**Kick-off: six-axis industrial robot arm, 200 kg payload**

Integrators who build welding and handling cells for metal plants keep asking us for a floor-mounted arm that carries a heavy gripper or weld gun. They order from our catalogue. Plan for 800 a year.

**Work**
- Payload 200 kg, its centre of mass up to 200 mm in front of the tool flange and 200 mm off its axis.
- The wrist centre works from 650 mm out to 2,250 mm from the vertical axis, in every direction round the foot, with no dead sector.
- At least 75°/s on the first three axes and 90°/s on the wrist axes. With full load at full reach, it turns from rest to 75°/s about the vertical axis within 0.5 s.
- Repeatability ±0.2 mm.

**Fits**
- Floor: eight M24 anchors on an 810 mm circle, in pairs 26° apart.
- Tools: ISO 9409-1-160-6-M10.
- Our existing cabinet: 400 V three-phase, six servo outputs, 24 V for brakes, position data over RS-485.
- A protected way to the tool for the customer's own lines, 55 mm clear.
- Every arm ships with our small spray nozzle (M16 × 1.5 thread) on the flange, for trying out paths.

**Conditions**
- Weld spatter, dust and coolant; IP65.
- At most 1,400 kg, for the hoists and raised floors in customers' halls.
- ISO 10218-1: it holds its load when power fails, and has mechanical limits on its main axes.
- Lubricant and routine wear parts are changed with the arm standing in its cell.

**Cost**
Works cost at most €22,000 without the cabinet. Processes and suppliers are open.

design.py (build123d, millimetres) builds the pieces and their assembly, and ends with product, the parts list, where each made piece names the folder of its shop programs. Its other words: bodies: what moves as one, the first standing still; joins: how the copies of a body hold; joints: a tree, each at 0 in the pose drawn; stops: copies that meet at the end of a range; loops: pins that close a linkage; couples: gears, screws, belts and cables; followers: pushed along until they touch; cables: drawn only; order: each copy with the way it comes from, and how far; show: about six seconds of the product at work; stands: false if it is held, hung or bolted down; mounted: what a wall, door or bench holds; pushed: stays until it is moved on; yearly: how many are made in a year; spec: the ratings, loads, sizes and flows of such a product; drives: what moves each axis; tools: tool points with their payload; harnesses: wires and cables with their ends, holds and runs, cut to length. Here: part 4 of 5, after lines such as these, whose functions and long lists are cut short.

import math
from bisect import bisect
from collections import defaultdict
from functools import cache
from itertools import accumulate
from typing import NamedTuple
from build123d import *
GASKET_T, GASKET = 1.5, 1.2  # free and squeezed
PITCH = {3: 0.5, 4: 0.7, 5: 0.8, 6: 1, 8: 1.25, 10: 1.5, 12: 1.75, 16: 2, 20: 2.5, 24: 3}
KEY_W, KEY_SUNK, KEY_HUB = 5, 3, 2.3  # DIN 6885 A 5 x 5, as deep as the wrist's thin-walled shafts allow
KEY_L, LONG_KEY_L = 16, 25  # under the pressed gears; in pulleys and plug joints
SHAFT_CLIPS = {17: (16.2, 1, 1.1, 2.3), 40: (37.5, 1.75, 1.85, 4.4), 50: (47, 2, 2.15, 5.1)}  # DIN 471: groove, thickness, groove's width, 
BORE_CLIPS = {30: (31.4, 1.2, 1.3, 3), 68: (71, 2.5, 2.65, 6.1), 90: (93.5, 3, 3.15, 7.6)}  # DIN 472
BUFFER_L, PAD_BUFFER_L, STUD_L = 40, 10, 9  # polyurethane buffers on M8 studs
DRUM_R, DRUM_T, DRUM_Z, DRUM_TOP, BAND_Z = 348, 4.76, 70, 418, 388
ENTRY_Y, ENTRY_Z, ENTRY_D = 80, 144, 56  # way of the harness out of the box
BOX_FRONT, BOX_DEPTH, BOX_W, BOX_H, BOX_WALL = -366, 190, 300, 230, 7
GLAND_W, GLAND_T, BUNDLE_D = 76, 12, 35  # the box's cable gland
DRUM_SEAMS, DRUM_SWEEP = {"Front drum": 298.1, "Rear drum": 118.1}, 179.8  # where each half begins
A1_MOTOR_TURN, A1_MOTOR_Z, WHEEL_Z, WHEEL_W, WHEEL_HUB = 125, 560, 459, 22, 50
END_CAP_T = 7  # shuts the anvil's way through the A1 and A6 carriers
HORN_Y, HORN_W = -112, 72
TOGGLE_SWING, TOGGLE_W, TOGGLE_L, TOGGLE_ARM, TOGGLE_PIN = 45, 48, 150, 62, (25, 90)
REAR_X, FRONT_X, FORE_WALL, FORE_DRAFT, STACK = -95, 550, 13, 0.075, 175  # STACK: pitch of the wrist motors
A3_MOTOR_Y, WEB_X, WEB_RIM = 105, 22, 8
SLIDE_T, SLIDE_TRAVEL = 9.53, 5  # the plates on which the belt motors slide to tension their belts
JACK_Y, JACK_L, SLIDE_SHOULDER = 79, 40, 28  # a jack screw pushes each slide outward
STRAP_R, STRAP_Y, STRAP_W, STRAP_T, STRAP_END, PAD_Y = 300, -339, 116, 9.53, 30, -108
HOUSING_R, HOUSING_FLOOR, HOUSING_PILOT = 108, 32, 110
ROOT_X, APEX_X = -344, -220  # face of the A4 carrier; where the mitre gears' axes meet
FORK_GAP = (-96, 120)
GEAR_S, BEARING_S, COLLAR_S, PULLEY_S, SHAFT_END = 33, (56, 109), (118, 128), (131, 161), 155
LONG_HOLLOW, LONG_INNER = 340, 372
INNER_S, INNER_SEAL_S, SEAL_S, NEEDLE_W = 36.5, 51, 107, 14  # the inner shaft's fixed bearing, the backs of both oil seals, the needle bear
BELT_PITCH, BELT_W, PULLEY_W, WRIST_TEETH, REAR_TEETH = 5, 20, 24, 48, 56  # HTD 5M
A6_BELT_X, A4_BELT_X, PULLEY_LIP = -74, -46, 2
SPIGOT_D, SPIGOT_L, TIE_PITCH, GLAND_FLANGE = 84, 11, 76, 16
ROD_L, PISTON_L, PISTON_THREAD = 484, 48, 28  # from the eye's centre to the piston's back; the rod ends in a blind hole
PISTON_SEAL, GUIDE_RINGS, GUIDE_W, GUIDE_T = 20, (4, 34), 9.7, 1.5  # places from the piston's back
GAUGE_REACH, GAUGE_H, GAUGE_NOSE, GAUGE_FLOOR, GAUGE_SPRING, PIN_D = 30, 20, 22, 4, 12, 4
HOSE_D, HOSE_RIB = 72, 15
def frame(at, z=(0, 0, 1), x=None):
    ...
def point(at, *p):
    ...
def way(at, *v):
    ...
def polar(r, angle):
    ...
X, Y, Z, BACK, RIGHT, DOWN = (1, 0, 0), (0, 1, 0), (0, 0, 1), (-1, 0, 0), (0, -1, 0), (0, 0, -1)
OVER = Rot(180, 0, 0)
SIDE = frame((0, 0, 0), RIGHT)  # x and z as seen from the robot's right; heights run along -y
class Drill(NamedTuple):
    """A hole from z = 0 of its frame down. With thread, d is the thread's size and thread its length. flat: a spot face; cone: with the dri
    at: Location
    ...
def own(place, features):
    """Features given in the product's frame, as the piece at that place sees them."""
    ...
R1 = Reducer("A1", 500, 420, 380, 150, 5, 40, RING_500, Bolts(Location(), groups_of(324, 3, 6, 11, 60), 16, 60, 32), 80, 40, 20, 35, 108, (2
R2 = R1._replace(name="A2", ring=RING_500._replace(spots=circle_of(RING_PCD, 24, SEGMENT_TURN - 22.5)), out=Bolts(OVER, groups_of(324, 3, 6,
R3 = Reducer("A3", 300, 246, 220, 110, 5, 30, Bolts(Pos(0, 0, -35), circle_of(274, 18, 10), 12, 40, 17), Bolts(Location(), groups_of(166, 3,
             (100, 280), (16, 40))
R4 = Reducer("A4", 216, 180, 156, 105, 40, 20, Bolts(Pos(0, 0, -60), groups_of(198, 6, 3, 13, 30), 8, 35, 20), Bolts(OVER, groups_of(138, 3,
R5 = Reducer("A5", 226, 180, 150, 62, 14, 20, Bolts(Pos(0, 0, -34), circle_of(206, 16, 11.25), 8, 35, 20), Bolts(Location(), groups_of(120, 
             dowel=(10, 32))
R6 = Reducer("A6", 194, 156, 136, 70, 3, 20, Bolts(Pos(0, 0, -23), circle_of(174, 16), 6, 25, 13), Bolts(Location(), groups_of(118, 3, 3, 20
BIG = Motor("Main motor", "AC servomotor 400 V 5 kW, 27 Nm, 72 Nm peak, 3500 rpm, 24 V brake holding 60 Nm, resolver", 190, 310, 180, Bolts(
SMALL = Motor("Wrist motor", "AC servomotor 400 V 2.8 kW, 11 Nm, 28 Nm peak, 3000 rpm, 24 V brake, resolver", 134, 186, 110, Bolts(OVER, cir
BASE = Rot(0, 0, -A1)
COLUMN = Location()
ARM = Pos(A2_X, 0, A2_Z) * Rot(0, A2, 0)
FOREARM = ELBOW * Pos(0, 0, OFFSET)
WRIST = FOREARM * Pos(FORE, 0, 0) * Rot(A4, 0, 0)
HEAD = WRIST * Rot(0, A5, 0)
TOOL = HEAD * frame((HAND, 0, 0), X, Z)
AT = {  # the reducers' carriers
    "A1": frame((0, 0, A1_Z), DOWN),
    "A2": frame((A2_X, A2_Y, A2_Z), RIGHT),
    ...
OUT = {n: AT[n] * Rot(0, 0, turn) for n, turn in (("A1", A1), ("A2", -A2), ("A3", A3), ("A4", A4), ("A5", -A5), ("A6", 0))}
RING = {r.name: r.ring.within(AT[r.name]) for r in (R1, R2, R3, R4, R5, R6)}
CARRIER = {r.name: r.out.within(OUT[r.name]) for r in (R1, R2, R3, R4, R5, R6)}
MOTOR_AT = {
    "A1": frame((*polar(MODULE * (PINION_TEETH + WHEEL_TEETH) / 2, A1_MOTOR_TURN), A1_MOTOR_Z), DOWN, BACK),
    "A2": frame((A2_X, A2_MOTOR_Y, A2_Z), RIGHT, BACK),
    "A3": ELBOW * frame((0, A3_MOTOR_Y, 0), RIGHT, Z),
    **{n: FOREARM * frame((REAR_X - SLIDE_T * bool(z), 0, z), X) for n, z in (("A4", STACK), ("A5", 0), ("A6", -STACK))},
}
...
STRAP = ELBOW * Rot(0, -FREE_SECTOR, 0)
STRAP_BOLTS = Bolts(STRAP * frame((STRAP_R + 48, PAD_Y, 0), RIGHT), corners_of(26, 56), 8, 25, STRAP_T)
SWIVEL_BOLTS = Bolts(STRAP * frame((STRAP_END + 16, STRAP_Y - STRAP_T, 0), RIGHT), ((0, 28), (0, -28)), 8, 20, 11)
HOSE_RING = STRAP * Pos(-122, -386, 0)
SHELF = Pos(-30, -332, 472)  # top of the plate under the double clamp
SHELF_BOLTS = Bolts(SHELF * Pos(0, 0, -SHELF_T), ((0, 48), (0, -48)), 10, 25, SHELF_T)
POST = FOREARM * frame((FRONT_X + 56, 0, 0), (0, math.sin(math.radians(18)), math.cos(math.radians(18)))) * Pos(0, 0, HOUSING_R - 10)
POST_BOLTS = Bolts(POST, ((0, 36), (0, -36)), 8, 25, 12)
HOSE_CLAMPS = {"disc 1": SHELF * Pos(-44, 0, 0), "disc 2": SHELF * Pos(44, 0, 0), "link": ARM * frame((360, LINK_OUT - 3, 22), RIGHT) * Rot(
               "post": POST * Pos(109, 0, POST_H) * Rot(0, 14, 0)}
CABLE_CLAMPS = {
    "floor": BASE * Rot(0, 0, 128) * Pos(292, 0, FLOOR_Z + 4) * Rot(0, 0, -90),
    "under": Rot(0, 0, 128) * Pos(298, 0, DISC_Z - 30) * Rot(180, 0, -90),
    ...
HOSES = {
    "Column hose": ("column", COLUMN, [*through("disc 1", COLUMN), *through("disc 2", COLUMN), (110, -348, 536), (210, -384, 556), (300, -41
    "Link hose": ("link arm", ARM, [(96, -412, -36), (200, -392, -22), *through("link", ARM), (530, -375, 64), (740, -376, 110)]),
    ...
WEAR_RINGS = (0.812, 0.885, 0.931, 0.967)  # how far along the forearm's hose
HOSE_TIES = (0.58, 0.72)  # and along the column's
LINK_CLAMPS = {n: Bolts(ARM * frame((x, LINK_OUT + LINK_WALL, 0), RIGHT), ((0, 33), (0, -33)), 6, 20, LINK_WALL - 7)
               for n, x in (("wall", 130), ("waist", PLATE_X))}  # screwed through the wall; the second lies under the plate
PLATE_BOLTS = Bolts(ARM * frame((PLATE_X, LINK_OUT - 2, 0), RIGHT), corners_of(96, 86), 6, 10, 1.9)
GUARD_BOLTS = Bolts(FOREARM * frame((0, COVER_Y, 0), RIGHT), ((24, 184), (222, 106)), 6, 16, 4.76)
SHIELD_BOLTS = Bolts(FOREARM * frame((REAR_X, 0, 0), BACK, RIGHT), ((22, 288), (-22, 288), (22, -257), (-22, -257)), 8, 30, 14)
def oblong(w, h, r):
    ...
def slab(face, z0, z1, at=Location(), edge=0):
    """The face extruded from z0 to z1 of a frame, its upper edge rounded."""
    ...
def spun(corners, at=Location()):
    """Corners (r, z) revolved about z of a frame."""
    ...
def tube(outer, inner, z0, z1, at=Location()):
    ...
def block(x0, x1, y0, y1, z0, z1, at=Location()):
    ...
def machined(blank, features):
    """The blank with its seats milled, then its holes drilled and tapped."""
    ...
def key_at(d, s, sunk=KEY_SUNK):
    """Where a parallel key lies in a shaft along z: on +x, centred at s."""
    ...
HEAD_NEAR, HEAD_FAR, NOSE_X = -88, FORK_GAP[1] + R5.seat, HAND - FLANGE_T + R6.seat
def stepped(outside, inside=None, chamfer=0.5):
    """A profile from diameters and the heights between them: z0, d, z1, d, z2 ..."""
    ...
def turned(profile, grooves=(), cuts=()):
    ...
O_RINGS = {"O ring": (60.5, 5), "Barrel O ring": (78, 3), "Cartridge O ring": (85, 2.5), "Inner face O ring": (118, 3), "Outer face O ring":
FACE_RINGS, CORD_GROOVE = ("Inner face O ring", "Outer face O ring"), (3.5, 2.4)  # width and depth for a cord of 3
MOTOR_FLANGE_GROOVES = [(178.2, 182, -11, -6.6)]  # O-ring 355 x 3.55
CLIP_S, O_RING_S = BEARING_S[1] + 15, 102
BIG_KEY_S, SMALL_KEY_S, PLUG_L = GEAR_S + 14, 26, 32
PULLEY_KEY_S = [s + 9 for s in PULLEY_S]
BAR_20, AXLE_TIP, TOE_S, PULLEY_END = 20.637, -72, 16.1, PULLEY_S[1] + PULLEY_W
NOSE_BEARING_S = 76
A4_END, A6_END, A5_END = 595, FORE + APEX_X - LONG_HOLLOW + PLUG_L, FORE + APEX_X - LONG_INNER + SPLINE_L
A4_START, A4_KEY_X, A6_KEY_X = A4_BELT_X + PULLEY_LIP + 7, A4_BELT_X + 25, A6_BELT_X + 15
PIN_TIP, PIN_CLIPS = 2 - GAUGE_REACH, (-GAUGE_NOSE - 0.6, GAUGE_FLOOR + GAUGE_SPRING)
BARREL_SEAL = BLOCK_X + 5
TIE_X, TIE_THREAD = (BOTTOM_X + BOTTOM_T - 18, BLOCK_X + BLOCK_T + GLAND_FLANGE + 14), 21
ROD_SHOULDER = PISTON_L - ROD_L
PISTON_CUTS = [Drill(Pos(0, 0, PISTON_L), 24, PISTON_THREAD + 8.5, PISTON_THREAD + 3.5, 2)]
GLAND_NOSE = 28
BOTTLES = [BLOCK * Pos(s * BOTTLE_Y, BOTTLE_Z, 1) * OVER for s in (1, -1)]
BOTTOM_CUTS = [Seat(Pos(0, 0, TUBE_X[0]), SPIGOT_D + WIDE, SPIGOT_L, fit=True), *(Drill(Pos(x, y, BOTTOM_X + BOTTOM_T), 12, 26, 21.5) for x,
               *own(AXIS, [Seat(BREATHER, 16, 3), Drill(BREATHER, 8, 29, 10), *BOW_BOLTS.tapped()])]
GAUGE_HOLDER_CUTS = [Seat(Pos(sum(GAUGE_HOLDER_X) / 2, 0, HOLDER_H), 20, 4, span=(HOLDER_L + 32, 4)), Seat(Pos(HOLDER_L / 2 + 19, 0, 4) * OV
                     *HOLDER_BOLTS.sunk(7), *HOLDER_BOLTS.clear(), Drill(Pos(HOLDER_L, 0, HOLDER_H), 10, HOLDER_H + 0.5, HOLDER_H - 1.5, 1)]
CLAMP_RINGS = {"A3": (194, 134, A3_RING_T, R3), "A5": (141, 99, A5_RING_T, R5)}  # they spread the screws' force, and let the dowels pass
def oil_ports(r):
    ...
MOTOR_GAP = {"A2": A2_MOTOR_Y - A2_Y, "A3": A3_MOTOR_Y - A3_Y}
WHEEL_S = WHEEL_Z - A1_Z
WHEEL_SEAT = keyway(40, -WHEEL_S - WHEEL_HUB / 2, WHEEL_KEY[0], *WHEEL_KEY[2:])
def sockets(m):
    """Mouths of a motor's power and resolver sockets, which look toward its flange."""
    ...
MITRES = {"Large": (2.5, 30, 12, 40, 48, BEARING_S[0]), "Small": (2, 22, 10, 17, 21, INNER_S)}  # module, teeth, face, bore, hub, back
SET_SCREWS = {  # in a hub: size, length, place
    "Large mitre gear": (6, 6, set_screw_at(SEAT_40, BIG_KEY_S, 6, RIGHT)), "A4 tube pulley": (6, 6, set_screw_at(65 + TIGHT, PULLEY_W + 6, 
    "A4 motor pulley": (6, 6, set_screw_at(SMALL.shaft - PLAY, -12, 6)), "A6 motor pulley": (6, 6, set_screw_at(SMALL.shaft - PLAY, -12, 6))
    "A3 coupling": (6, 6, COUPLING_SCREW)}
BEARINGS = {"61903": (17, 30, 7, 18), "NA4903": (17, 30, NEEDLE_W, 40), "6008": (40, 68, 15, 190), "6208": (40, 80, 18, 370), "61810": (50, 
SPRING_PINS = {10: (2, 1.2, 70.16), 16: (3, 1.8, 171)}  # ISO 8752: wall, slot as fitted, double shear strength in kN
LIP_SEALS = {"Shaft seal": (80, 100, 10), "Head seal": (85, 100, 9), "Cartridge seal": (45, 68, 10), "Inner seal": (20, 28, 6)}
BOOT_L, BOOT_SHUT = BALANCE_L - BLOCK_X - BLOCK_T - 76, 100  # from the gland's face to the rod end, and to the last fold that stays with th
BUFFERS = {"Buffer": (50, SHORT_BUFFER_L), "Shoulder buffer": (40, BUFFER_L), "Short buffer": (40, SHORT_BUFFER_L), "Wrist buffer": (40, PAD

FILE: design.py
def make_hose_ring():
    """The swivel on the strap's end, with the ring through which the hose slides."""
    x, y, _ = point(STRAP.inverse() * HOSE_RING)
    face = STRAP_Y - STRAP_T
    with BuildPart() as part:
        add(slab(Pos(STRAP_END + 4, 0) * oblong(56, 82, 8), -face, SWIVEL_BOLTS.grip - face, SIDE))
        add(spun([(0, 0), (30, 0), (34, 6), (34, 30, 4), (24, 34), (22, 82), (0, 82)], frame((STRAP_END - 2, y + 4, 0), BACK)))
        add(spun([(52, -13, 8), (70, -13, 8), (70, 13, 8), (52, 13, 8)], Pos(x, y, 0)))
        add(block(x + 58, x + 84, y - 18, y + 22, -11, 11))
    return machined(part.part, own(STRAP, SWIVEL_BOLTS.clear()))


@cache
def hose_path(name):
    return Edge.make_spline([Vector(p) for p in HOSES[name][2]])


def along_hose(name, share):
    return Plane(hose_path(name) @ share, z_dir=hose_path(name) % share).location


def hose(name):
    path, across, planes = hose_path(name), Vector(Y), []
    count = 2 * round(path.length / HOSE_RIB)
    for k in range(count + 1):
        ahead = path % (k / count)
        across = (across - ahead * across.dot(ahead)).normalized()
        planes.append(Plane(path @ (k / count), across, ahead))
    walls = [[Wire.make_circle(HOSE_D / 2 + 0.7 - 1.7 * (k % 2), p) for k, p in enumerate(planes)], [Wire.make_circle(HOSE_D / 2 - 4.5, p) for p in planes[::2]]]
    faces = [Face.make_surface_from_curves(a.edge(), b.edge()) for wall in walls for a, b in zip(wall, wall[1:])]
    with BuildPart() as part:
        add(Solid(Shell([*faces, *(Face(walls[0][k], [walls[1][k]]) for k in (0, -1))])), clean=False)
    return part.part


def make_wear_ring():
    return turned([(HOSE_D / 2, -22), (42, -22), (47, 0, 60), (42, 22), (HOSE_D / 2, 22)])


def make_hose_end():
    """A ball sleeve in the socket that would bolt to the tool."""
    with BuildPart() as part:
        add(spun([(HOSE_D / 2, -14), (40, -14, 2), (40, 8), (37, 12), (37, 66), (49, 74, 4), (49, 92), (46, 94), (46, 118, 1), (41, 118), (40, 80), (31, 68), (31, 0), (HOSE_D / 2, 0)]))
        add([block(side * 38, side * 58, -7, 7, z, z + 14) for side in (1, -1) for z in (-8, 77)])  # lugs of its half shells
    return part.part


def make_spring_post():
    """A sprung arm in a ribbed sleeve, with a head plate for a hose clamp."""
    top = POST.inverse() * HOSE_CLAMPS["post"]
    ribs = [(29 - 1.2 * (k % 2), 64 + 5 * k) for k in range(41)]
    with BuildPart() as part:
        add(slab(oblong(60, 90, 8), 0, POST_BOLTS.grip))
        add(spun([(0, 7), (19, 7), (19, 60), *ribs, (19, 266), (19, 300), (0, 300)], Pos(-8, 0, 0) * Rot(0, 14, 0)))
        add(slab(oblong(56, 76, 8), -76, -15, top * Pos(-22, 0, 0)))
        add(slab(oblong(80, 140, 8), -16, 0, top * Pos(-14, 0, 0)))
    return machined(part.part, own(POST, POST_BOLTS.clear()) + [Drill(top * Pos(x, y, 0), 8, 17) for x, y in HOSE_FOOT.spots])


def make_power_socket():
    with BuildPart() as part:
        add(slab(oblong(45, 142, 4), 0, POWER_BOLTS.grip))
        add(slab(oblong(43, 118, 6), 1, 29))
        add(slab(oblong(34, 110, 4), -20, 1))
        add(slab(oblong(35, 110, 4), 14, 30), mode=Mode.SUBTRACT)
    return machined(part.part, POWER_BOLTS._replace(at=Location()).clear())


def make_data_socket():
    with BuildPart() as part:
        add(slab(oblong(26, 26, 3), 0, DATA_BOLTS.grip))
        add(spun(stepped((-12, 19.6, 1, 22, 22), (-12, 0, 22))))
        add(tube(18, 0, 10, 23), mode=Mode.SUBTRACT)
    return machined(part.part, DATA_BOLTS._replace(at=Location()).clear())


def make_grommet():
    """The gland's slit insert."""
    return turned(stepped((-16, ENTRY_D + 1, 0, 66, GLAND_T - 2), (-16, BUNDLE_D, GLAND_T - 2)))


def make_cable_gland():
    with BuildPart() as part:
        add(slab(oblong(GLAND_W, GLAND_W, 8), 0, CABLE_GLAND_BOLTS.grip))
        add(spun(stepped((0, 72, GLAND_T), chamfer=1)))
        add([tube(66, 0, 0, GLAND_T - 3.5), tube(46, 0, 0, GLAND_T)], mode=Mode.SUBTRACT)
    return machined(part.part, CABLE_GLAND_BOLTS._replace(at=Location()).clear())


def make_resolver_board():
    with BuildPart() as part:
        with BuildSketch():
            Rectangle(*BOARD_SIZE)
            with Locations(*BOARD_BOLTS.spots):
                Circle(1.6, mode=Mode.SUBTRACT)
        extrude(amount=BOARD_T)
    return part.part


# ================================================================ the parts list
ORANGE, BLACK, DARK, HOSE_BLACK = "#f26b2c paint", "#161616 paint", "#2b2927 plastic", "#2e2a26 plastic"
PIECES = {}


def made(name, material, finish, **more):
    folder = name.lower().replace(" ", "_")
    PIECES[name] = {"folder": folder, "material": material, "finish": finish, **more}


def bought(name, sold_as, material, finish, grams, **more):
    PIECES[name] = {"bought": sold_as, "material": material, "finish": finish, "grams": round(grams, 1), **more}


def thread(at, d, length, male=False, pitch=None):
    return {"male": male, "d": d, "pitch": pitch or PITCH[d], "from": point(at), "to": point(at, 0, 0, -length)}


IRON, CAST_ALU, ALU, SHAFT_STEEL, C45, S355 = "ductile iron", "aluminium A356", "aluminium 6061-T6", "alloy steel 42CrMo4", "steel C45", "structural steel S355"
for names, material, finish in (
        (("Base", "Column"), IRON, ORANGE),
        (("Link arm", "Forearm", "Wrist body", "Wrist head", "Belt cover"), CAST_ALU, ORANGE),
        (("Motor shield", "Connector box"), CAST_ALU, "#262626 paint"),
        (("Motor flange", "Wrist housing", "Cheek cap", "Gear cap"), ALU, ORANGE),
        (("Nozzle holder", "Gauge holder"), ALU, "aluminium"),
        (("Tool flange", "Crank pin"), SHAFT_STEEL, "blackened steel"),
        (("Hollow shaft", "A6 stub shaft", "A5 cross shaft", "A5 axle", "A5 stub shaft", "Pivot pin", "A3 coupling"), SHAFT_STEEL, "steel"),
        (("Centre wheel", "Pinion"), "case-hardening steel 16MnCr5", "steel"),
        (("Gauge pin",), "stainless steel 420", "stainless steel"),
        (("Gauge spring",), "stainless steel 304", "stainless steel"),
        (("A3 clamp ring", "A5 clamp ring"), C45, "blackened steel"),
        (("Bearing cartridge", "Gear spacer", "A4 drive tube", "A6 drive tube", "A5 drive shaft"), C45, "steel"),
        (("Cylinder eye", "Cylinder bottom", "Cylinder barrel", "Manifold", "Pivot cap", "Stop toggle", "Stop segment"), S355, BLACK),
        (("Gland",), IRON, "blackened steel"),
        (DRUM_SEAMS, "aluminium 5052-H32", BLACK),
        (("Link plate",), "steel DC01", BLACK),
        (("Box lid", "Motor slide", "Accumulator guard"), "mild steel S235", BLACK),
        (("Cable guard", "Belt hatch"), "mild steel S235", ORANGE),
        (("Cover gasket", "Lid gasket", "Hatch gasket"), "rubber NBR", "black rubber"),
        (("Clamp shelf", "Hose strap"), "mild steel S235", "#333333 paint"),
        (("Resolver board",), "FR4", "green")):
    for name in names:
        made(name, material, finish)
made("Zeroing gauge", "stainless steel 303", "stainless steel", threads=[thread(Pos(0, 0, -2), 10, 10, True, 1)])
made("Zeroing post", C45, "blackened steel", threads=[thread(Pos(0, 0, -4), 16, 20, True)])
made("Tie rod", SHAFT_STEEL, "blackened steel", threads=[thread(Pos(0, 0, z), 12, TIE_THREAD, True) for z in (TIE_X[0] + TIE_THREAD, TIE_X[1])])
made("Piston rod", SHAFT_STEEL, "chrome", threads=[thread(Pos(0, 0, -46), 24, 26, True, 2), thread(Pos(0, 0, ROD_SHOULDER - 4), 24, PISTON_THREAD - 4, True, 2)])
made("Piston", C45, "steel")
for name, holes in (("Piston", PISTON_CUTS), ("Cylinder bottom", BOTTOM_CUTS[1:5]), ("Gauge holder", GAUGE_HOLDER_CUTS[-1:]), ("Base", own(BASE, [POST_HOLE])), ("Column", [GAUGE_HOLES["A1"], GAUGE_HOLES["A2"]]),
                    ("Forearm", own(FOREARM, [GAUGE_HOLES["A3"]])), ("Wrist body", own(WRIST, [GAUGE_HOLES["A5"]]))):
    PIECES[name]["threads"] = [thread(h.at, h.d, h.thread, pitch=h.pitch) for h in holes]

REDUCERS = {r.name: r for r in (R1, R2, R3, R4, R5, R6)}
for n, r in REDUCERS.items():
    unit = f"cycloidal reducer {n}, {r.flange} flange, ratio {r.ratio}, with main bearings and seals"
    bought(f"{n} reducer case", unit, C45, ORANGE if n in ("A3", "A4", "A5", "A6") else "#3a3128 paint", 330 * r.kg, threads=[thread(h.at, h.d, h.thread, pitch=h.pitch) for h in oil_ports(r)])
    bought(f"{n} reducer carrier", unit, C45, "blackened steel", 440 * r.kg, threads=[] if r.out.grip == r.length else [thread(h.at, h.d, h.thread) for h in r.out.tapped()])
    bought(f"{n} reducer discs", unit, "bearing steel 100Cr6", "steel", 180 * r.kg)
    bought(f"{n} reducer main bearings", unit, "bearing steel 100Cr6", "chrome", 28 * r.kg)
    bought(f"{n} reducer seals", unit, "rubber FKM", "black rubber", 2 * r.kg)
    bought(f"{n} reducer input", unit, "case-hardening steel 16MnCr5", "steel", 20 * r.kg)
for m in (BIG, SMALL):
    for part, material, finish, share in (("housing", ALU, BLACK, 260), ("rotor", C45, "steel", 220), ("winding", "copper", "copper", 400), ("brake", C45, "zinc steel", 110), ("resolver", C45, "brass", 10)):
        bought(f"{m.name} {part}", m.sold_as, material, finish, share * m.kg)
    PIECES[f"{m.name} rotor"]["threads"] = [thread(Pos(0, 0, m.reach), m.centre, 28)]
for size, (bore, outside, width, grams) in BEARINGS.items():
    for ring, share in (("inner", 0.35), ("outer", 0.65)):
        bought(f"Bearing {size} {ring}", f"{'needle roller' if size.startswith('NA') else 'deep-groove ball'} bearing {size}-2RS C3, {bore} x {outside} x {width}", "bearing steel 100Cr6", "steel", grams * share)
for size, (module, teeth, _, bore, *_) in MITRES.items():
    bought(f"{size} mitre gear", f"hardened bevel gear 1:1, module {module}, {teeth} teeth, bore {bore}, keyway", "case-hardening steel 16MnCr5", "steel", 330 if size == "Large" else 80)
for name, teeth, bore, grams in (("Inner wrist pulley", WRIST_TEETH, 40, 570), ("Outer wrist pulley", WRIST_TEETH, 17, 740), ("A4 motor pulley", REAR_TEETH, "24, long hub", 1350), ("A6 motor pulley", REAR_TEETH, 24, 1180),
                                 ("A4 tube pulley", REAR_TEETH, 65, 860), ("A6 tube pulley", REAR_TEETH, 50, 760)):
    bought(name, f"timing pulley HTD 5M, {teeth} teeth, 20 mm belt, finish-bored {bore}, keyway", C45, "blackened steel", grams)
for name, (d, length, at) in SET_SCREWS.items():
    PIECES[name]["threads"] = [thread(at, d, length)]
for part, grams in (("hub", 235), ("roller", 170)):
    bought(f"Tensioner {part}", "eccentric belt tension roller 52 x 24, flanged, on a sealed ball bearing", C45, "zinc steel", grams)
for name, teeth, centres in (("Wrist belt", WRIST_TEETH, -APEX_X), ("Motor belt", REAR_TEETH, STACK)):
    bought(name, f"timing belt HTD 5M, 20 wide, endless, {2 * centres + teeth * BELT_PITCH} long", "rubber", "black rubber", 45, flexible=True)
PORT = [thread(Location(), 16, 12, True, 1.5)]
DIAL = "pressure gauge 63, 0 to 250 bar, M16x1.5 behind"
SPRAY = "spray nozzle M16x1.5 with ceramic tip"
for name, length in (("Key", KEY_L), ("Long key", LONG_KEY_L)):
    bought(name, f"parallel key DIN6885 A 5 x 5 x {length}, steel C45", C45, "steel", 0.185 * length)
bought("Wheel key", "parallel key DIN6885 A 12 x 8 x 45, steel C45", C45, "steel", 32)
for kind, clips in (("shaft circlip DIN 471", SHAFT_CLIPS), ("bore circlip DIN 472", BORE_CLIPS)):
    for d, (_, thick, _, width) in clips.items():
        bought(f"Circlip {d}", f"{kind} {d} x {thick}", "spring steel", "blackened steel", 0.018 * d * thick * width, flexible=True)
PIECES["Washer"] = {"bought": "ISO7089 M8", "finish": "zinc steel"}
PIECES["Nut"] = {"bought": "ISO4032 M12", "finish": "blackened steel"}
PIECES["Jack screw"] = {"bought": f"ISO4026 M6x{JACK_L}", "finish": "blackened steel"}
PIECES["Pin clip"] = {"bought": "DIN6799 3.2", "finish": "blackened steel", "flexible": True}
bought("Screw plug", "screw plug DIN908 M16x1.5 with sealing ring, hexagon socket 8", "mild steel S235", "zinc steel", 22, threads=PORT)
for name, (bore, cord) in O_RINGS.items():
    bought(name, f"ORING {bore}x{cord}", "rubber NBR", "black rubber", 0.003 * (bore + cord) * cord ** 2)
for name, (shaft, bore, width) in LIP_SEALS.items():
    bought(name, f"rotary shaft seal {shaft} x {bore} x {width}, type A, fkm", "rubber FKM", "black rubber", 0.0013 * (bore ** 2 - shaft ** 2) * width)
bought("End cap", f"sealing end cap VK {R1.shaft} x {END_CAP_T}", "rubber NBR", "black rubber", 9)
bought("Gauge cap", "push-on protective cap 16", "rubber NBR", "black rubber", 1.5)
bought("Grease nipple", "lubricating nipple DIN 71412 A, M6, straight", C45, "zinc steel", 3.1, threads=[thread(Location(), 6, 5.5, True)])
bought("Bursting plug", "bursting disc plug M16x1.5 with sealing ring, opens at 160 bar", "stainless steel 304", "stainless steel", 45, threads=PORT)
bought("Piston seal", "hydraulic piston seal 60 x 70 x 7.5, polyurethane u-cup, 400 bar", "TPU", "blue plastic", 8)
bought("Guide ring", "split piston guide ring 70 x 9.7 x 1.5, bronze-filled PTFE", "PTFE", "brown plastic", 9, flexible=True)
bought("Wiper", "rod wiper 35 x 45 x 7, polyurethane", "TPU", "blue plastic", 5)
bought("Drum band", "band clamp 25 x 0.8 with screw lock, for 705", "spring steel", BLACK, 390, flexible=True)
bought("Hose tie", "cable tie 7.6 x 300", "PA6", "#e6e0cc plastic", 3.5, flexible=True)
bought("Boot clamp", "cable tie 7.6 x 250", "PA6", DARK, 3, flexible=True)
bought("Breather", "sintered breather plug M8", "sintered bronze", "bronze", 4, threads=[thread(Location(), 8, 7, True)])
bought("Fill coupling", "hydraulic test and fill coupling M16x1.5 with check valve, seal and cap, 630 bar", C45, "zinc steel", 75, threads=PORT)
bought("Rod seal", "hydraulic rod seal 35 x 45 x 7, polyurethane u-cup, 400 bar", "TPU", "blue plastic", 4)
bought("Pivot bush", "wrapped composite bush 50 x 55 x 40", "phosphor bronze", "bronze", 125)
bought("Rod end", "hydraulic rod end 35 with PTFE-lined bearing, female M24x2", C45, "blackened steel", 1600, threads=[thread(frame((-76, 0, 0), BACK), 24, 34, pitch=2)])
for name, grams in (("Rod boot", 100), ("Boot cuff", 10)):
    bought(name, "rubber bellows boot 56 to 42, 100 to 310 long", "rubber NBR", "black rubber", grams)
bought("Accumulator", "diaphragm accumulator 2.8 l, 250 bar, nitrogen, M16x1.5 with face seal", S355, BLACK, 7200, threads=PORT)
bought("Pressure gauge", DIAL, "stainless steel 304", "stainless steel", 190, threads=PORT)
bought("Gauge dial", DIAL, ALU, "white paint", 8)
bought("Gauge needle", DIAL, ALU, BLACK, 0.2)
for name, (d, length) in BUFFERS.items():
    bought(name, f"polyurethane stop buffer {d} x {length}, 92 Shore A, stud M8", "TPU", "black rubber", 12 + 0.001 * d * d * length, threads=[thread(Location(), 8, STUD_L, True)])
bought("Nozzle", SPRAY, C45, "#45423e paint", 330, threads=[thread(Pos(0, 0, 14), 16, 12, True, 1.5)])
bought("Nozzle tip", SPRAY, "ceramic", "#e6e0cc plastic", 18)
bought("Hose clamp", "hinged hose clamp NW70", "PA6-GF30", DARK, 210)
bought("Large cable clamp", "hinged cable clamp 38", "PA6-GF30", DARK, 45)
bought("Cable clamp", "hinged cable clamp 30", "PA6-GF30", DARK, 50)
bought("Small cable clamp", "hinged cable clamp 18", "PA6-GF30", DARK, 40)
bought("Wall clamp", "hinged cable clamp 30, foot with brass inserts M6", "PA6-GF30", DARK, 60, threads=[thread(Pos(x, y, 13), 6, 13) for x, y in CABLE_FOOT.spots])
for name, (_, _, spots) in HOSES.items():
    bought(name, "corrugated protective hose NW70", "TPU", HOSE_BLACK, 0.7 * sum(map(math.dist, spots, spots[1:])), flexible=True)
bought("Wear ring", "hose protector clamp NW70, two half shells", "TPU", "#3a3632 plastic", 90)
bought("Hose end", "hose end clamp NW70 with ball joint", "TPU", DARK, 280)
bought("Hose ring", "swivel hose guide ring NW70", ALU, "#45423e paint", 1100)
bought("Spring post", "sprung dress-pack holder in a ribbed sleeve", C45, DARK, 2600, threads=[thread(POST.inverse() * HOSE_CLAMPS["post"] * Pos(x, y, 0), 8, 16) for x, y in HOSE_FOOT.spots])
bought("Power socket", "heavy-duty bulkhead socket 24 B, six motor modules and earth, 690 V 40 A, with its gasket", "aluminium A380", "grey paint", 420)
bought("Data socket", "M23 flange socket with O-ring, 6 pins, 60 V 7 A", "zinc", "nickel", 45)
bought("Grommet", "slit multi-cable sealing insert 56 for 3 x 10.5, 3 x 8.2, 6 x 6.8 and 1 x 3.6, IP65", "rubber EPDM", "black rubber", 60)
bought("Cable gland", "flanged cable gland frame 76 x 76 for a sealing insert 56", "PA6-GF30", DARK, 40)

# ================================================================ placing and order of assembly
PLACES, BODIES, JOINS, ORDER = defaultdict(list), defaultdict(list), [], []
BENCH = [ORDER]


def copy(piece, body, at):
    PLACES[piece].append(at)
    BODIES[body].append(f"{piece}-{len(PLACES[piece])}")
    return BODIES[body][-1]


def step(copies, at, travel):
    """They come from +z of the frame, or from -z if travel is negative."""
    BENCH[-1].append({"put": list(copies), **({"from": way(at, 0, 0, math.copysign(1, travel)), "travel": abs(travel)} if BENCH[-1] else {})})


def put(piece, body, at, travel=60, along=None, pressed=None, welded=None):
    name = copy(piece, body, at)
    step([name], along or at, travel)
    if pressed or welded:
        JOINS.append([name, pressed or welded, "press" if pressed else "weld"])
    return name


def screw(bolts, body):
    name = f"Screw M{bolts.d}x{bolts.length}"
    PIECES[name] = {"bought": f"ISO4762 M{bolts.d}x{bolts.length}", "finish": "zinc steel" if bolts is COVER_BOLTS else "blackened steel"}
    step([copy(name, body, at) for at in bolts.heads()], bolts.at, bolts.length + bolts.d + 4)


def reroute(at, *moves):
    """Gives the last step a way of several moves in that frame, from its place outward."""
    BENCH[-1][-1] = {"put": BENCH[-1][-1]["put"], "path": [tuple(Vector(point(at, *move)) - at.position) for move in moves]}


def begin(group):
    BENCH[-1].append({"group": group, "steps": []})
    BENCH.append(BENCH[-1][-1]["steps"])


def mount(at, travel):
    BENCH.pop()
    step(["@" + BENCH[-1][-1]["group"]], at, travel)


def key(body, shaft, at, d, s, piece="Long key"):
    return put(piece, body, at * key_at(d, s), KEY_SUNK + 1, pressed=shaft)


def pin(d, length, body, at, into, travel):
    PIECES[f"Dowel {d}x{length}"] = {"bought": f"ISO2338 {d}x{length}", "finish": "steel"}
    return put(f"Dowel {d}x{length}", body, at, travel, pressed=into)


def spring_dowel(d, length, body, at, into, travel):
    """Half of it sits in a bought reducer; it gives by as much as the two holes are out of line."""
    wall, slot, shear = SPRING_PINS[d]
    name, section = f"Slotted spring pin {d}x{length}", (math.pi * (d - wall) - slot) * wall
    bought(name, f"slotted spring pin ISO 8752 {d} x {length}, heavy duty, {shear} kN", "spring steel", "oiled spring steel", 0.00785 * section * length)
    put(name, body, at * Pos(0, 0, -length / 2), travel, pressed=into)


def dowel_and_screw(n, body):
    """The screws' heads bear on a steel ring. Once they are tight, three spring dowels are driven in, which share the torque."""
    r = REDUCERS[n]
    put(f"{n} clamp ring", body, OUT[n] * Pos(0, 0, r.out.grip - CLAMP_RINGS[n][2]), 60)
    screw(CARRIER[n], body)
    for at in r.dowels():
        spring_dowel(*r.dowel, body, OUT[n] * at, f"{n} reducer carrier-1", 70)


def clip(d, body, on, at, s, side=1, travel=12):
    """A circlip that grips its groove and bears on a face at s, from above or (side -1) from below."""
    JOINS.append([put(f"Circlip {d}", body, at * Pos(0, 0, s) * (Location() if side > 0 else OVER), travel), on, "clamp"])


def fit_hub(piece, body, at, travel, shaft):
    """A keyed hub that goes on its shaft with its set screw."""
    begin(f"{coming(piece)} with its screw")
    put(piece, body, at, pressed=shaft)
    d, length, spot = SET_SCREWS[piece]
    PIECES[f"Set screw M{d}x{length}"] = {"bought": f"ISO4026 M{d}x{length}", "finish": "blackened steel"}
    put(f"Set screw M{d}x{length}", body, at * spot, length + 4)
    if piece == "A4 tube pulley":
        bearing("61810", at * Pos(0, 0, PULLEY_LIP), ("A6 tube", "A6 drive tube-1"), (body, None), 75)
    mount(at, travel)


def bearing(size, at, inner, outer, travel):
    """inner, outer: the body, and the copy that the ring is pressed on, or None where it slides in."""
    names = [copy(f"Bearing {size} {ring}", body, at) for ring, (body, _) in (("inner", inner), ("outer", outer))]
    JOINS.extend([name, seat, "press"] for name, (_, seat) in zip(names, (inner, outer)) if seat)
    step(names, at, travel)


def coming(piece):
    return f"{piece}-{len(PLACES[piece]) + 1}"


def reducer(n, case, carrier, shaft, shaft_at, travel):
    step([*(copy(f"{n} reducer {part}", case, AT[n]) for part in ("case", "main bearings", "seals")), *(copy(f"{n} reducer {part}", carrier, OUT[n]) for part in ("carrier", "discs")),
          copy(f"{n} reducer input", shaft, shaft_at)], AT[n], travel)
    for at in REDUCERS[n].ports():
        put("Screw plug", case, AT[n] * at, 16)


MOTORS = {}


def motor(n, body, rotor, rotor_at=None):
    m, at = MOTOR_OF[n], MOTOR_AT[n]
    parts = [copy(f"{m.name} {part}", body, at) for part in ("housing", "winding", "brake", "resolver")] + [copy(f"{m.name} rotor", rotor, rotor_at or at)]
    MOTORS[n] = [parts[0], parts[-1]]
    step(parts, at, -120)
    return parts[-1]


def seal_motor(n, body):
    put("Motor O ring", body, MOTOR_AT[n] * Pos(0, 0, 4.25), -12)  # squeezed to 1.5 under the motor's pilot


def lay_belt(piece, body, at):
    name = copy(piece, body, at)
    BENCH[-1].append({"put": [name], "in_place": "wound"})
    return name


CLAMPED = {}


def fit_clamp(n, piece, body, length=None):
    at, foot = (HOSE_CLAMPS[n], HOSE_FOOT) if n in HOSE_CLAMPS else (CABLE_CLAMPS[n], CABLE_FOOT)
    CLAMPED[n] = put(piece, body, at, 12)
    screw(foot.within(at)._replace(length=length or foot.length), body)


def fittings(casting, body):
    for at in OIL_PLUGS[casting]:
        put("Screw plug", body, at, 16)


def zeroing(n, body):
    """The gauge of an axis."""
    at = ZERO_GAUGES[n]
    if n in GAUGE_HOLDERS:
        put("Gauge holder", body, GAUGE_HOLDERS[n], 20)
        screw(HOLDER_BOLTS.within(GAUGE_HOLDERS[n]), body)
    begin(f"{n} gauge")
    put("Zeroing gauge", body, at)
    put("Gauge spring", body, at * Pos(0, 0, GAUGE_FLOOR), 20)
    begin(f"{n} gauge pin")
    feeler = put("Gauge pin", body, at)
    JOINS.append([put("Pin clip", body, at * Pos(0, 0, PIN_CLIPS[1]), 8, at * frame((0, 0, 0), BACK)), feeler, "snap"])
    mount(at, 52)
    JOINS.append([put("Pin clip", body, at * Pos(0, 0, PIN_CLIPS[0]), 10, at * frame((0, 0, 0), BACK)), feeler, "snap"])
    mount(at, 32)
    put("Gauge cap", body, at, 12, pressed=f"Zeroing gauge-{len(PLACES['Zeroing gauge'])}")


def cartridge(group, at, hollow, inner):
    """Two concentric shafts with their bearings, oil seals and gears in a sleeve. hollow, inner: piece and body."""
    end = LONG_HOLLOW if at is ROOT else SHAFT_END
    begin(group)
    outer = put(*hollow, at)
    bearing("6008", at * Pos(0, 0, BEARING_S[0]), (hollow[1], outer), ("wrist", None), -45)
    sleeve = put("Bearing cartridge", "wrist", at, -100)
    put("Cartridge seal", "wrist", at * Pos(0, 0, SEAL_S) * OVER, end - SEAL_S + 20, at, pressed=sleeve)
    bearing("6008", at * Pos(0, 0, BEARING_S[1]), (hollow[1], outer), ("wrist", None), end - BEARING_S[1] + 10)
    clip(68, "wrist", sleeve, at, CLIP_S, travel=end - CLIP_S + 10)
    put("Cartridge O ring", "wrist", at * Pos(0, 0, O_RING_S), -75)
    put("Inner seal", hollow[1], at * Pos(0, 0, INNER_SEAL_S) * OVER, 25, pressed=outer)
    core = put(*inner, at, 380)
    bearing("61903", at * Pos(0, 0, INNER_S), (inner[1], core), (hollow[1], None), -120)
    clip(30, hollow[1], outer, at, INNER_S, -1, 115)
    if at is ROOT:
        bearing("61903", at * Pos(0, 0, end - 7), (inner[1], core), (hollow[1], None), 45)
    else:  # the belt's pull lies on needles
        bearing("NA4903", at * Pos(0, 0, end - NEEDLE_W), (inner[1], core), (hollow[1], outer), 52)
    key(hollow[1], outer, at, 40, BIG_KEY_S, "Key")
    fit_hub("Large mitre gear", hollow[1], at, -135, outer)
    if at is AXLE:
        clip(17, inner[1], core, at, INNER_S, -1, 115)
    else:
        key(inner[1], core, at, 17, SMALL_KEY_S, "Key")
        put("Small mitre gear", inner[1], at, -30, pressed=core)
        clip(17, inner[1], core, at, TOE_S, -1)
    key(hollow[1], outer, at, 40, end - PLUG_L / 2 if at is ROOT else PULLEY_KEY_S[0])
    if at is not ROOT:
        key(inner[1], core, at, 17, PULLEY_KEY_S[1])
        reroute(at, (KEY_SUNK + 1, 0, 0), (0, 0, 40))
    mount(at, 250)
    screw(CARTRIDGE_BOLTS.within(at), "wrist")


def fit_drum(half):
    put(half, "base", BASE, 30, BASE * Rot(0, 0, DRUM_SEAMS[half] + DRUM_SWEEP / 2) * frame((0, 0, 0), X))
    for bolts in DRUM_BOLTS[half]:
        screw(bolts, "base")


# Cap screws are 12.9, torqued, and like the set screws and the piston rod's threads go in with medium thread locker.
# The carriers of A2 and A4, whose screws pass through from the oil, are set on flange sealant, which isn't drawn

# Base, with the connector box
put("Base", "base", BASE)
fit_clamp("floor", "Large cable clamp", "base")
put("Zeroing post", "base", ZERO_POST, 28)
fit_drum("Rear drum")
begin("box")
put("Connector box", "base", BOX)
put("Grommet", "base", CABLE_GLAND, 20)
put("Cable gland", "base", CABLE_GLAND, 15)
screw(CABLE_GLAND_BOLTS, "base")
put("Resolver board", "base", BOARD, 200)
screw(BOARD_BOLTS, "base")
screw(EARTH_BOLTS, "base")
mount(BASE, 60)
screw(BOX_BOLTS, "base")
put("Lid gasket", "base", BOX * Pos(0, 0, (GASKET - GASKET_T) / 2), 10)
begin("lid")
put("Box lid", "base", LID)
for piece, bolts in (("Power socket", POWER_BOLTS), ("Data socket", DATA_BOLTS)):
    put(piece, "base", bolts.at, 30)
    screw(bolts, "base")
mount(BOX, 45)
screw(LID_BOLTS, "base")
CLOSING = [ORDER.pop() for _ in range(3)][::-1]  # the lid goes on when the harness is in

# A1: the column with its reducer
begin("column")

put("Column", "column", COLUMN)
begin("A1 gear")
A1_INPUT = WHEEL_AT * Pos(0, 0, -WHEEL_S) * OVER
reducer("A1", "column", "base", "A1 wheel", A1_INPUT, 0)
put("Wheel key", "A1 wheel", A1_INPUT * WHEEL_SEAT.at, 8, pressed="A1 reducer input-1")
put("Centre wheel", "A1 wheel", WHEEL_AT, 65, pressed="A1 reducer input-1")  # the shaft stands on an anvil, through the carrier's bore
clip(40, "A1 wheel", "A1 reducer input-1", WHEEL_AT, WHEEL_HUB)
put("End cap", "base", OUT["A1"], 12, pressed="A1 reducer carrier-1")
mount(AT["A1"], 210)
screw(RING["A1"], "column")
fit_clamp("under", "Large cable clamp", "column")
fit_clamp("riser", "Cable clamp", "column")
fit_clamp("disc", "Cable clamp", "column")
fit_clamp("rear", "Small cable clamp", "column")
fittings("Column", "column")
A1_PADS = [put("Short buffer", "column", at, 14) for at in A1_BUFFERS]
put("Stop toggle", "toggle", TOGGLE, -80, COLUMN)
pin(*TOGGLE_PIN, "column", TOGGLE * Pos(0, 0, -22), "Column-1", 100)
zeroing("A1", "column")
zeroing("A2", "column")
mount(COLUMN, 180)
screw(CARRIER["A1"], "base")
seal_motor("A1", "column")
begin("A1 motor")
motor("A1", "column", "A1 rotor", PINION_AT)
put("Pinion", "A1 rotor", PINION_AT, 60)
screw(PINION_BOLT, "A1 rotor")
mount(COLUMN, 110)
screw(MOTOR_BOLTS["A1"], "column")

# A2: the reducer and its stop
reducer("A2", "column", "link arm", "A2 rotor", MOTOR_AT["A2"] * Pos(0, 0, MOTOR_GAP["A2"]), 260)
screw(RING["A2"]._replace(spots=R2.ring.spots[len(SEGMENT_BOLTS.spots):]), "column")
begin("A2 stop")
put("Stop segment", "column", SEGMENT)
for at in A2_BUFFERS:
    put("Shoulder buffer", "column", at, 14)
mount(SEGMENT, 20)
screw(SEGMENT_BOLTS, "column")
for at in SEGMENT_DOWELS:
    spring_dowel(*R3.dowel, "column", at, "A2 reducer case-1", 62)

# The link arm, in a nest on a bench
begin("link arm")
put("Link arm", "link arm", ARM)
for (n, bolts), mouth in zip(reversed(LINK_CLAMPS.items()), (-600, -170)):  # both go in at the lower mouth, the far one first
    CLAMPED[n] = put("Wall clamp", "link arm", bolts.at * OVER)
    reroute(ARM, (mouth, 0, 0), (0, -80, 0))
    screw(bolts, "link arm")
screw(LINK_EARTH, "link arm")
for at in A3_BUFFERS:
    put("Buffer", "link arm", at, 14)
put("Link plate", "link arm", PLATE_BOLTS.at, 10)
screw(PLATE_BOLTS, "link arm")
fit_clamp("link", "Hose clamp", "link arm")

# A3: the forearm joins it there, so that the nest takes the force on the dowels, and no bearing
begin("forearm")
put("Forearm", "forearm", FOREARM)
bearing("61913", ALONG * Pos(0, 0, WEB_X), ("A4 tube", "A4 drive tube-1"), ("forearm", "Forearm-1"), -150)
clip(90, "forearm", "Forearm-1", ALONG, WEB_X, -1, 140)
reducer("A3", "forearm", "link arm", "A3 rotor", MOTOR_AT["A3"] * Pos(0, 0, MOTOR_GAP["A3"]), 280)
screw(RING["A3"], "forearm")
seal_motor("A3", "forearm")
begin("A3 motor")
motor("A3", "forearm", "A3 rotor")
fit_hub("A3 coupling", "A3 rotor", MOTOR_AT["A3"], 60, None)
mount(MOTOR_AT["A3"], -120)
screw(MOTOR_BOLTS["A3"], "forearm")
begin("wrist housing")
put("Wrist housing", "forearm", HOUSING)
for name in FACE_RINGS:
    put(name, "forearm", HOUSING * Pos(0, 0, CORD_GROOVE[1] / 2), -10)
mount(HOUSING, 20)
screw(HOUSING_BOLTS, "forearm")
put("Shaft seal", "forearm", HOUSING * Pos(0, 0, HOUSING_FLOOR - 10), 140, pressed="Wrist housing-1")
zeroing("A3", "forearm")
fittings("Wrist housing", "forearm")
fit_clamp("top", "Cable clamp", "forearm")
begin("A4 tube")
key("A4 tube", put("A4 drive tube", "A4 tube", ALONG), ALONG, 65, A4_END - PLUG_L / 2)
mount(ALONG, 760)
key("A4 tube", "A4 drive tube-1", ALONG, 65, A4_KEY_X)
fit_hub("A4 tube pulley", "A4 tube", ALONG * Pos(0, 0, A4_BELT_X), -140, "A4 drive tube-1")
put("A6 drive tube", "A6 tube", SPINE, 800)
key("A6 tube", "A6 drive tube-1", SPINE, 50, A6_KEY_X)
put("A6 tube pulley", "A6 tube", SPINE * Pos(0, 0, A6_BELT_X), -60, pressed="A6 drive tube-1")
clip(50, "A6 tube", "A6 drive tube-1", SPINE, A6_BELT_X, -1, 30)
mount(AT["A3"], -30)
dowel_and_screw("A3", "link arm")

# Both arms are hoisted onto A2, and screwed on through the carrier
mount(AT["A2"], 50)
screw(CARRIER["A2"], "link arm")
begin("motor flange")
put("Motor flange", "column", MOTOR_FLANGE)
put("Flange O ring", "column", MOTOR_FLANGE * Pos(0, 0, sum(MOTOR_FLANGE_GROOVES[0][2:]) / 2), -14, pressed="Motor flange-1")
mount(MOTOR_FLANGE, 100)
screw(MOTOR_FLANGE_BOLTS, "column")
fittings("Motor flange", "column")
seal_motor("A2", "column")
motor("A2", "column", "A2 rotor")
screw(MOTOR_BOLTS["A2"], "column")

# The counterbalance: oil on the rod side pulls 26 to 31 kN, and holds 5250 N m with the link arm level
begin("counterbalance")
put("Cylinder bottom", "cylinder", AXIS)
put("Cylinder eye", "cylinder", CYLINDER * SIDE, -20, AXIS, welded="Cylinder bottom-1")
put("Grease nipple", "cylinder", NIPPLE, 10)
put("Cylinder barrel", "cylinder", AXIS, 20)
put("Barrel O ring", "cylinder", AXIS * Pos(0, 0, BARREL_SEAL), 12)
step([copy("Tie rod", "cylinder", AXIS * Pos(x, y, 0)) for x, y in TIES], AXIS, 22)
put("Manifold", "cylinder", BLOCK, 85)
for z, travel in ((-46, -50), (6, 50)):
    put("Pivot bush", "cylinder", CYLINDER * SIDE * Pos(0, 0, z), travel, pressed="Cylinder eye-1")
ROD_AXIS = ROD * frame((0, 0, 0), X)
begin("piston")
put("Piston", "rod", ROD_AXIS * Pos(0, 0, -ROD_L))
put("Piston seal", "rod", ROD_AXIS * Pos(0, 0, PISTON_SEAL - ROD_L), 32)
for z, travel in zip(GUIDE_RINGS, (-16, 16)):
    put("Guide ring", "rod", ROD_AXIS * Pos(0, 0, z - ROD_L), travel)
put("Piston rod", "rod", ROD_AXIS, 40)
mount(AXIS, 240)
begin("gland")
put("Gland", "cylinder", GLAND)
put("O ring", "cylinder", GLAND * Pos(0, 0, -11.5), -16)
put("Rod seal", "cylinder", GLAND * Pos(0, 0, -18), -14)
put("Wiper", "cylinder", GLAND * Pos(0, 0, GLAND_NOSE - 7), 12, pressed="Gland-1")
mount(AXIS, 240)
step([copy("Nut", "cylinder", GLAND * Pos(x, y, GLAND_FLANGE)) for x, y in TIES], GLAND, 18)
put("Rod boot", "cylinder", GLAND, 200, pressed="Gland-1")
BENCH[-1].append({"put": [copy("Boot clamp", "cylinder", GLAND * Pos(0, 0, (GLAND_FLANGE + GLAND_NOSE) / 2))], "in_place": "tied"})
JOINS.append(["Boot clamp-1", "Rod boot-1", "clamp"])
begin("rod end")
put("Rod end", "rod", ROD)
put("Boot cuff", "rod", GLAND * Pos(0, 0, BOOT_L), -14, pressed="Rod end-1")
mount(AXIS, 40)
for piece, at in zip(("Screw plug", "Screw plug", "Bursting plug", "Fill coupling"), PLUGS):
    put(piece, "cylinder", at, 16)
put("Breather", "cylinder", BREATHER, 12)
for at in BOTTLES:
    put("Accumulator", "cylinder", at, 16)
put("Accumulator guard", "cylinder", CYLINDER, 30)
screw(BOW_BOLTS, "cylinder")
step([copy(piece, "cylinder", GAUGE) for piece in ("Pressure gauge", "Gauge dial", "Gauge needle")], GAUGE, 16)
BENCH.pop()
ORDER.append({"put": ["@counterbalance"], "turn": {"at": CRANK_AT, "axis": Y, "angle": 11}, "path": [tuple(Vector(way(Rot(0, 11, 0) * AXIS)) * -130), (0, -420, 0)]})  # rod end first, then lowered beside the horn
put("Pivot pin", "column", PIVOT, 170)
put("Pivot cap", "column", PIVOT * Pos(0, 0, -HORN_W) * OVER, 20)
screw(PIVOT_BOLTS[0], "column")
put("Pivot cap", "column", PIVOT * Pos(0, 0, EYE_W), 20)
screw(PIVOT_BOLTS[1], "column")
put("Crank pin", "link arm", CRANK_PIN, 200)
screw(CRANK_BOLTS, "link arm")

# A4 to A6: the wrist, built on a bench
begin("wrist")
put("Wrist body", "wrist", WRIST)
for at in THROAT:
    put("Wrist buffer", "wrist", at, 20)
cartridge("root shafts", ROOT, ("A6 stub shaft", "A6 tube"), ("A5 stub shaft", "A5 shaft"))
cartridge("cross shafts", CROSS, ("Hollow shaft", "A6 cross"), ("A5 cross shaft", "A5 cross"))
put("Gear cap", "wrist", WRIST * frame((APEX_X, 0, 0), Y), 20, pressed="Wrist body-1")
begin("head")
put("Wrist head", "head", HEAD)
put("Head seal", "head", AXLE * Pos(0, 0, -HEAD_NEAR - 14) * OVER, -26, pressed="Wrist head-1")
bearing("61817", AXLE * Pos(0, 0, -HEAD_NEAR - 13), ("wrist", None), ("head", "Wrist head-1"), 20)  # the floating bearing: it slides on the cartridge's nose
begin("A6 gear")
reducer("A6", "head", "flange", "A6 input", AT["A6"], 0)
bearing("6208", NOSE * Pos(0, 0, NOSE_BEARING_S), ("A6 input", "A6 reducer input-1"), ("head", None), -65)
put("Gear spacer", "A6 input", NOSE, -50)
key("A6 input", "A6 reducer input-1", NOSE, 40, BIG_KEY_S, "Key")
fit_hub("Large mitre gear", "A6 input", NOSE, -36, "A6 reducer input-1")
put("End cap", "flange", OUT["A6"], 12, pressed="A6 reducer carrier-1")
mount(NOSE, 170)
screw(RING["A6"], "head")
reducer("A5", "head", "wrist", "A5 axle", WRIST * frame((0, FORK_GAP[1], 0), Y, Z), 60)
screw(RING["A5"], "head")
put("Tool flange", "flange", TOOL, 10)
screw(CARRIER["A6"], "flange")
fittings("Wrist head", "head")
put("Fill coupling", "head", DRAIN_VALVE, 16)
zeroing("A6", "head")
mount(WRIST * frame((0, 0, 0), X), 230)
put("Cheek cap", "wrist", WRIST * frame((0, 0, 0), Y), 55, pressed="Wrist body-1")
dowel_and_screw("A5", "wrist")
zeroing("A5", "wrist")
fittings("Wrist body", "wrist")
cartridge("head shafts", AXLE, ("Hollow shaft", "A6 axle"), ("A5 axle", "A5 axle"))
WRIST_DRIVES = (("Inner wrist pulley", 40, {"A6 cross": "Hollow shaft-1", "A6 axle": "Hollow shaft-2"}), ("Outer wrist pulley", 17, {"A5 cross": "A5 cross shaft-1", "A5 axle": "A5 axle-1"}))
for (piece, d, seats), s, pivot in zip(WRIST_DRIVES, PULLEY_S, ROLLER_BOLTS):  # the belts slide on over plain pulleys, and the rollers' flanges guide them
    for at, (body, shaft) in zip((CROSS, AXLE), seats.items()):
        put(piece, body, at * Pos(0, 0, s), 70, pressed=shaft)
        clip(d, body, shaft, at, s + PULLEY_W, travel=40)
    step([copy(f"Tensioner {part}", "wrist", pivot.at) for part in ("hub", "roller")], pivot.at, 60)
    screw(pivot, "wrist")
    lay_belt("Wrist belt", "wrist", AXLE * Pos(0, 0, s))
put("Cover gasket", "wrist", COVER_BOLTS.at * Pos(0, 0, (GASKET - GASKET_T) / 2), 30)
put("Belt cover", "wrist", COVER, 30)
screw(COVER_BOLTS, "wrist")
reducer("A4", "forearm", "wrist", "A4 tube", AT["A4"], -260)
screw(CARRIER["A4"], "wrist")
mount(ALONG, 200)
for k in range(0, len(RING["A4"].spots), 3):  # slipped in from the side, behind the wrist
    trio = RING["A4"]._replace(spots=RING["A4"].spots[k:k + 3])
    screw(trio, "forearm")
    reroute(trio.at, (0, 0, trio.length + R4.lip - trio.grip + 1), (*trio.spots[1], 0))
zeroing("A4", "forearm")

# The wrist motors from behind. Each belt is hung on its tube's flanged pulley first; the motor's plain pulley slides into it, guided through the hatch, and the jack screw tensions it
for (n, x, turn), jack, hatch in zip((("A4", A4_BELT_X, 0), ("A6", A6_BELT_X, 180)), JACKS, HATCHES):
    slide = SLIDE_BOLTS[n]
    lay_belt("Motor belt", "forearm", ALONG * Pos(0, 0, x) * Rot(0, 0, turn))
    begin(f"{n} motor")
    fit_hub(f"{n} motor pulley", f"{n} rotor", MOTOR_AT[n] * Pos(0, 0, x - REAR_X + SLIDE_T), 80, motor(n, "forearm", f"{n} rotor"))
    put("Motor slide", "forearm", slide.at, -100)
    screw(MOTOR_BOLTS[n], "forearm")
    mount(ALONG, -90)
    step([copy("Washer", "forearm", at * Pos(0, 0, -WASHER_T)) for at in slide.heads()], slide.at, 10)
    screw(slide, "forearm")
    put("Jack screw", "forearm", jack, JACK_L + 4)
    put("Hatch gasket", "forearm", hatch * Pos(0, 0, (GASKET - GASKET_T) / 2), 10)
    put("Belt hatch", "forearm", hatch * Pos(0, 0, GASKET), 10)
    screw(HATCH_BOLTS.within(hatch), "forearm")
begin("A5 motor")
motor("A5", "forearm", "A5 shaft", SPINE * Pos(0, 0, REAR_X))
fit_hub("A5 drive shaft", "A5 shaft", SPINE, 60, None)
mount(ALONG, -650)
screw(MOTOR_BOLTS["A5"], "forearm")

# Holders of the dress pack, and the tool
put("Hose strap", "forearm", STRAP, 20, STRAP_BOLTS.at)
screw(STRAP_BOLTS, "forearm")
fit_clamp("strap", "Cable clamp", "forearm", 16)
put("Hose ring", "forearm", STRAP, 20, SWIVEL_BOLTS.at)
screw(SWIVEL_BOLTS, "forearm")
put("Spring post", "forearm", POST, 20)
screw(POST_BOLTS, "forearm")
fit_clamp("post", "Hose clamp", "forearm")
put("Clamp shelf", "column", SHELF, 10)
screw(SHELF_BOLTS, "column")
fit_clamp("disc 1", "Hose clamp", "column", 20)
fit_clamp("disc 2", "Hose clamp", "column", 20)
for name, clamps in zip(HOSES, (("disc 1", "disc 2"), ("link",), ("post",))):
    ORDER.append({"put": [copy(name, *HOSES[name][:2])], "in_place": "threaded"})
    JOINS.extend([f"{name}-1", CLAMPED[n], "clamp"] for n in clamps)
for share in WEAR_RINGS:
    ORDER.append({"put": [ring := copy("Wear ring", "forearm", FOREARM * along_hose("Forearm hose", share))], "along": "Forearm hose-1"})
    JOINS.append([ring, "Forearm hose-1", "clamp"])
for share in HOSE_TIES:
    ORDER.append({"put": [tie := copy("Hose tie", "column", along_hose("Column hose", share))], "in_place": "tied"})
    JOINS.append([tie, "Column hose-1", "clamp"])
JOINS.append([put("Hose end", "forearm", FOREARM * along_hose("Forearm hose", 1), 20), "Forearm hose-1", "clamp"])
put("Nozzle holder", "flange", TOOL, 20)
screw(NOZZLE_BOLTS, "flange")
NOZZLE = TOOL * Rot(0, 0, -35)
step([copy(piece, "flange", NOZZLE) for piece in ("Nozzle", "Nozzle tip")], TOOL, 20)

# Covers over the harness
put("Cable guard", "forearm", GUARD_BOLTS.at, 10)
screw(GUARD_BOLTS, "forearm")
put("Motor shield", "forearm", FOREARM, 200, SHIELD_BOLTS.at)
screw(SHIELD_BOLTS, "forearm")
fit_drum("Front drum")
ORDER.append({"put": [copy("Drum band", "base", BASE * Pos(0, 0, BAND_Z))], "in_place": "tied"})
JOINS.append(["Drum band-1", "Front drum-1", "clamp"])
ORDER.extend(CLOSING)


# ================================================================ wiring
# Rails, all from the cabinet, which holds the drives, the brake outputs and the stop circuit that cuts them:
#   400 V three-phase from six drives, power socket -> motor cables: A1 to A3 10 A (30 A peak), A4 to A6 6 A (16 A peak), each with its earth
#   24 V for the brakes, power socket -> two cores of each motor cable: A1 to A3 1.6 A, A4 to A6 0.7 A
#   24 V 0.7 A and RS-485, data socket -> resolver board J7; its J1 to J6 excite and read the six resolvers and motor thermistors
# Earth: socket and lid -> box and base -> link arm; column and forearm through the motors that are bolted to their bare seats
def hold(n, sense=1):
    at, lift = (HOSE_CLAMPS[n], HOSE_LIFT) if n in HOSE_CLAMPS else (CABLE_CLAMPS[n] if n in CABLE_CLAMPS else LINK_CLAMPS[n].at * OVER, CABLE_LIFT)
    return {"by": CLAMPED[n], "at": point(at, 0, 0, lift), "along": way(at, sense, 0, 0)}


def breakout(at, spot, along):
    return {"at": point(at, *spot), "along": way(at, *along)}


def led(at, *spots):
    return [point(at, *p) for p in spots]


def branches(start, n, power, resolver, *spots):
    return [[start, length, *spots, f"{n} {end}"] for end, length in (("power", power), ("resolver", resolver))]


def round_a1(*spots):
    return [(*(round(v, 1) for v in polar(r, angle)), z) for r, angle, z in spots]


AXES = list(MOTOR_OF)
MOTOR_CORES = (("U", "black"), ("V", "brown"), ("W", "grey"), ("PE", "green-yellow"), ("BRAKE+", "red 0.5 mm2"), ("BRAKE-", "blue 0.5 mm2"))
RESOLVER_CORES = (("EXC{exciter}_P", "red"), ("SIN{axis}_P", "yellow"), ("COS{axis}_P", "green"), ("NTC{axis}", "white"), ("SCREEN", "black"),  # four twisted pairs, and the screen's drain wire
                  ("EXC{exciter}_N", "blue"), ("SIN{axis}_N", "grey"), ("COS{axis}_N", "pink"), ("GND", "brown"))
EXCITERS = (1, 1, 2, 2, 3, 3)  # which of the board's exciters feeds each resolver
ENDS = {"X30": {"on": "Box lid-1", "drawn": "Power socket-1", "by": "heavy-duty 37", "amps": 40, "mm2": 4, "at": point(POWER_BOLTS.at, 0, 0, -20), "out": way(BOX, *DOWN), "fitted_in_place": True}}
MOTOR_CABLES = []
for k, (n, m) in enumerate(MOTOR_OF.items()):
    ENDS[f"{n} input"] = {"board": "Resolver board-1", "ref": f"J{k + 1}", "keyed": "numbered sleeves, and cut to length", "fitted_in_place": True}
    for end, plug, spot in zip(("power", "resolver"), ("M23 6" if m is BIG else "M17 6", "M17 9"), sockets(m)):
        ENDS[f"{n} {end}"] = {"on": MOTORS[n][0], "by": plug, "at": point(MOTOR_AT[n], *spot), "out": way(MOTOR_AT[n]), "keyed": "numbered sleeves, and cut to length"}
    size, d, amps, brake = (2.5, 10.5, 10, 1.6) if m is BIG else (1, 8.2, 6, 0.7)
    MOTOR_CABLES += [
        {"kind": f"6x{size} screened robot cable", "d": d, "from": "X30", "to": f"{n} power",
         "cores": [[net if net == "PE" else f"{n} {net}", str(6 * k + pin), str(pin), colour, (amps, amps, amps, 0, brake, brake)[pin - 1]] for pin, (net, colour) in enumerate(MOTOR_CORES, 1)]},
        {"kind": "9x0.25 screened twisted-pair robot cable", "d": 6.8, "from": f"{n} input", "to": f"{n} resolver",
         "cores": [[net.format(axis=k + 1, exciter=EXCITERS[k]), str(pin), str(pin), colour, 0.1] for pin, (net, colour) in enumerate(RESOLVER_CORES, 1)]}]
for name, on, at, out in (*((name, "Connector box-1", EARTH_BOLTS.at * Pos(*spot), way(BOX, *RIGHT)) for name, spot in zip(("earth in", "earth out"), EARTH_BOLTS.spots)),
                          ("link earth", "Link arm-1", LINK_EARTH.at, way(ARM, 0.6, 0, -0.8))):
    ENDS[name] = {"on": on, "by": "ring M6", "at": point(at), "out": out, "row": way(at)}

CABLE_SET = {
    "name": "Cable set", "after": CLAMPED["strap"], "ends": ENDS, "cables": MOTOR_CABLES,
    "wires": [["PE", "X30.37", "earth in.1", "4 mm2 green-yellow flex"], ["PE", "earth out.1", "link earth.1", "2.5 mm2 green-yellow flex"]],
    "holds": {**{n: hold(n) for n in ("floor", "under", "riser", "disc", "rear", "wall", "waist", "strap", "top")},
              "gland": {"by": "Grommet-1", **breakout(CABLE_GLAND, (0, 0, 0), Z)}, "box": breakout(BOX, (*ENTRY, 34 - BOX_DEPTH), Z), "hatch": breakout(COLUMN, (-292, 50, 462), (0, -1, 1)),
              "elbow": breakout(FOREARM, (60, 50, 282), Y), "upper": breakout(FOREARM, (-30, 126, 226), (-1, 0, -0.8)),
              "middle": breakout(FOREARM, (-112, 120, 102), DOWN), "lower": breakout(FOREARM, (-121, 118, -86), DOWN)},
    "runs": [
        {"via": ["X30", 141, "box"], "cover": "ties"},
        *(["box", 115, point(BOX, ENTRY[0] + x, 20, 50 - BOX_DEPTH), end] for (x, _), end in zip(EARTH_BOLTS.spots, ("earth in", "earth out"))), ["wall", 215, "link earth"],
        *(["box", length, point(BOX, (ENTRY[0] + 58 + x) / 2, (ENTRY[1] + y) / 2, -70), f"{n} input"] for n, (x, y), length in zip(AXES, BOARD_PLUGS, (245, 240, 235, 230, 220, 210))),
        {"via": ["box", 34, "gland", 260, *led(BASE, (-262, 126, 138)), "floor",  # the rolling loop of A1
                 1400, *round_a1((298, 20, 130), (300, 0, 130), (302, -20, 132), (304, -36, 168), (304, -42, 248), (304, -36, 330), *((300, a, 364) for a in range(-20, 120, 22))), "under",
                 265, *round_a1((298, 152, 376)), "hatch"], "cover": "braid"},
        {"via": ["hatch", 590, (-318, 10, 540), (-326, 90, 604), (-280, 220, 530), "rear"], "cover": "braid"},
        {"via": ["hatch", 290, (-290, -76, 524), "riser", 465, (-100, -238, 520), (0, -238, 524), "disc", 480, (326, -262, 540), (362, -262, 670), "wall",
                 434, "waist", 740, *led(ARM, (860, -260, 30), (1010, -280, 44), (1066, -290, -20), (1010, -310, -96)), "strap",
                 622, *led(FOREARM, (250, -276, 36), (240, -150, 52), (186, -119, 80), (140, -115, 136), (90, -113, 200), (62, -80, 272)), "top",
                 50, "elbow", 160, *led(FOREARM, (36, 116, 268)), "upper", 160, "middle", 195, "lower"], "cover": "sleeve"},
        *branches("hatch", "A1", 330, 335), *branches("rear", "A2", 540, 575, (50, 290, 540), (150, 250, 700)), *branches("elbow", "A3", 350, 355),
        *branches("upper", "A4", 162, 177), *branches("middle", "A5", 115, 155), *branches("lower", "A6", 103, 151),
    ],
}
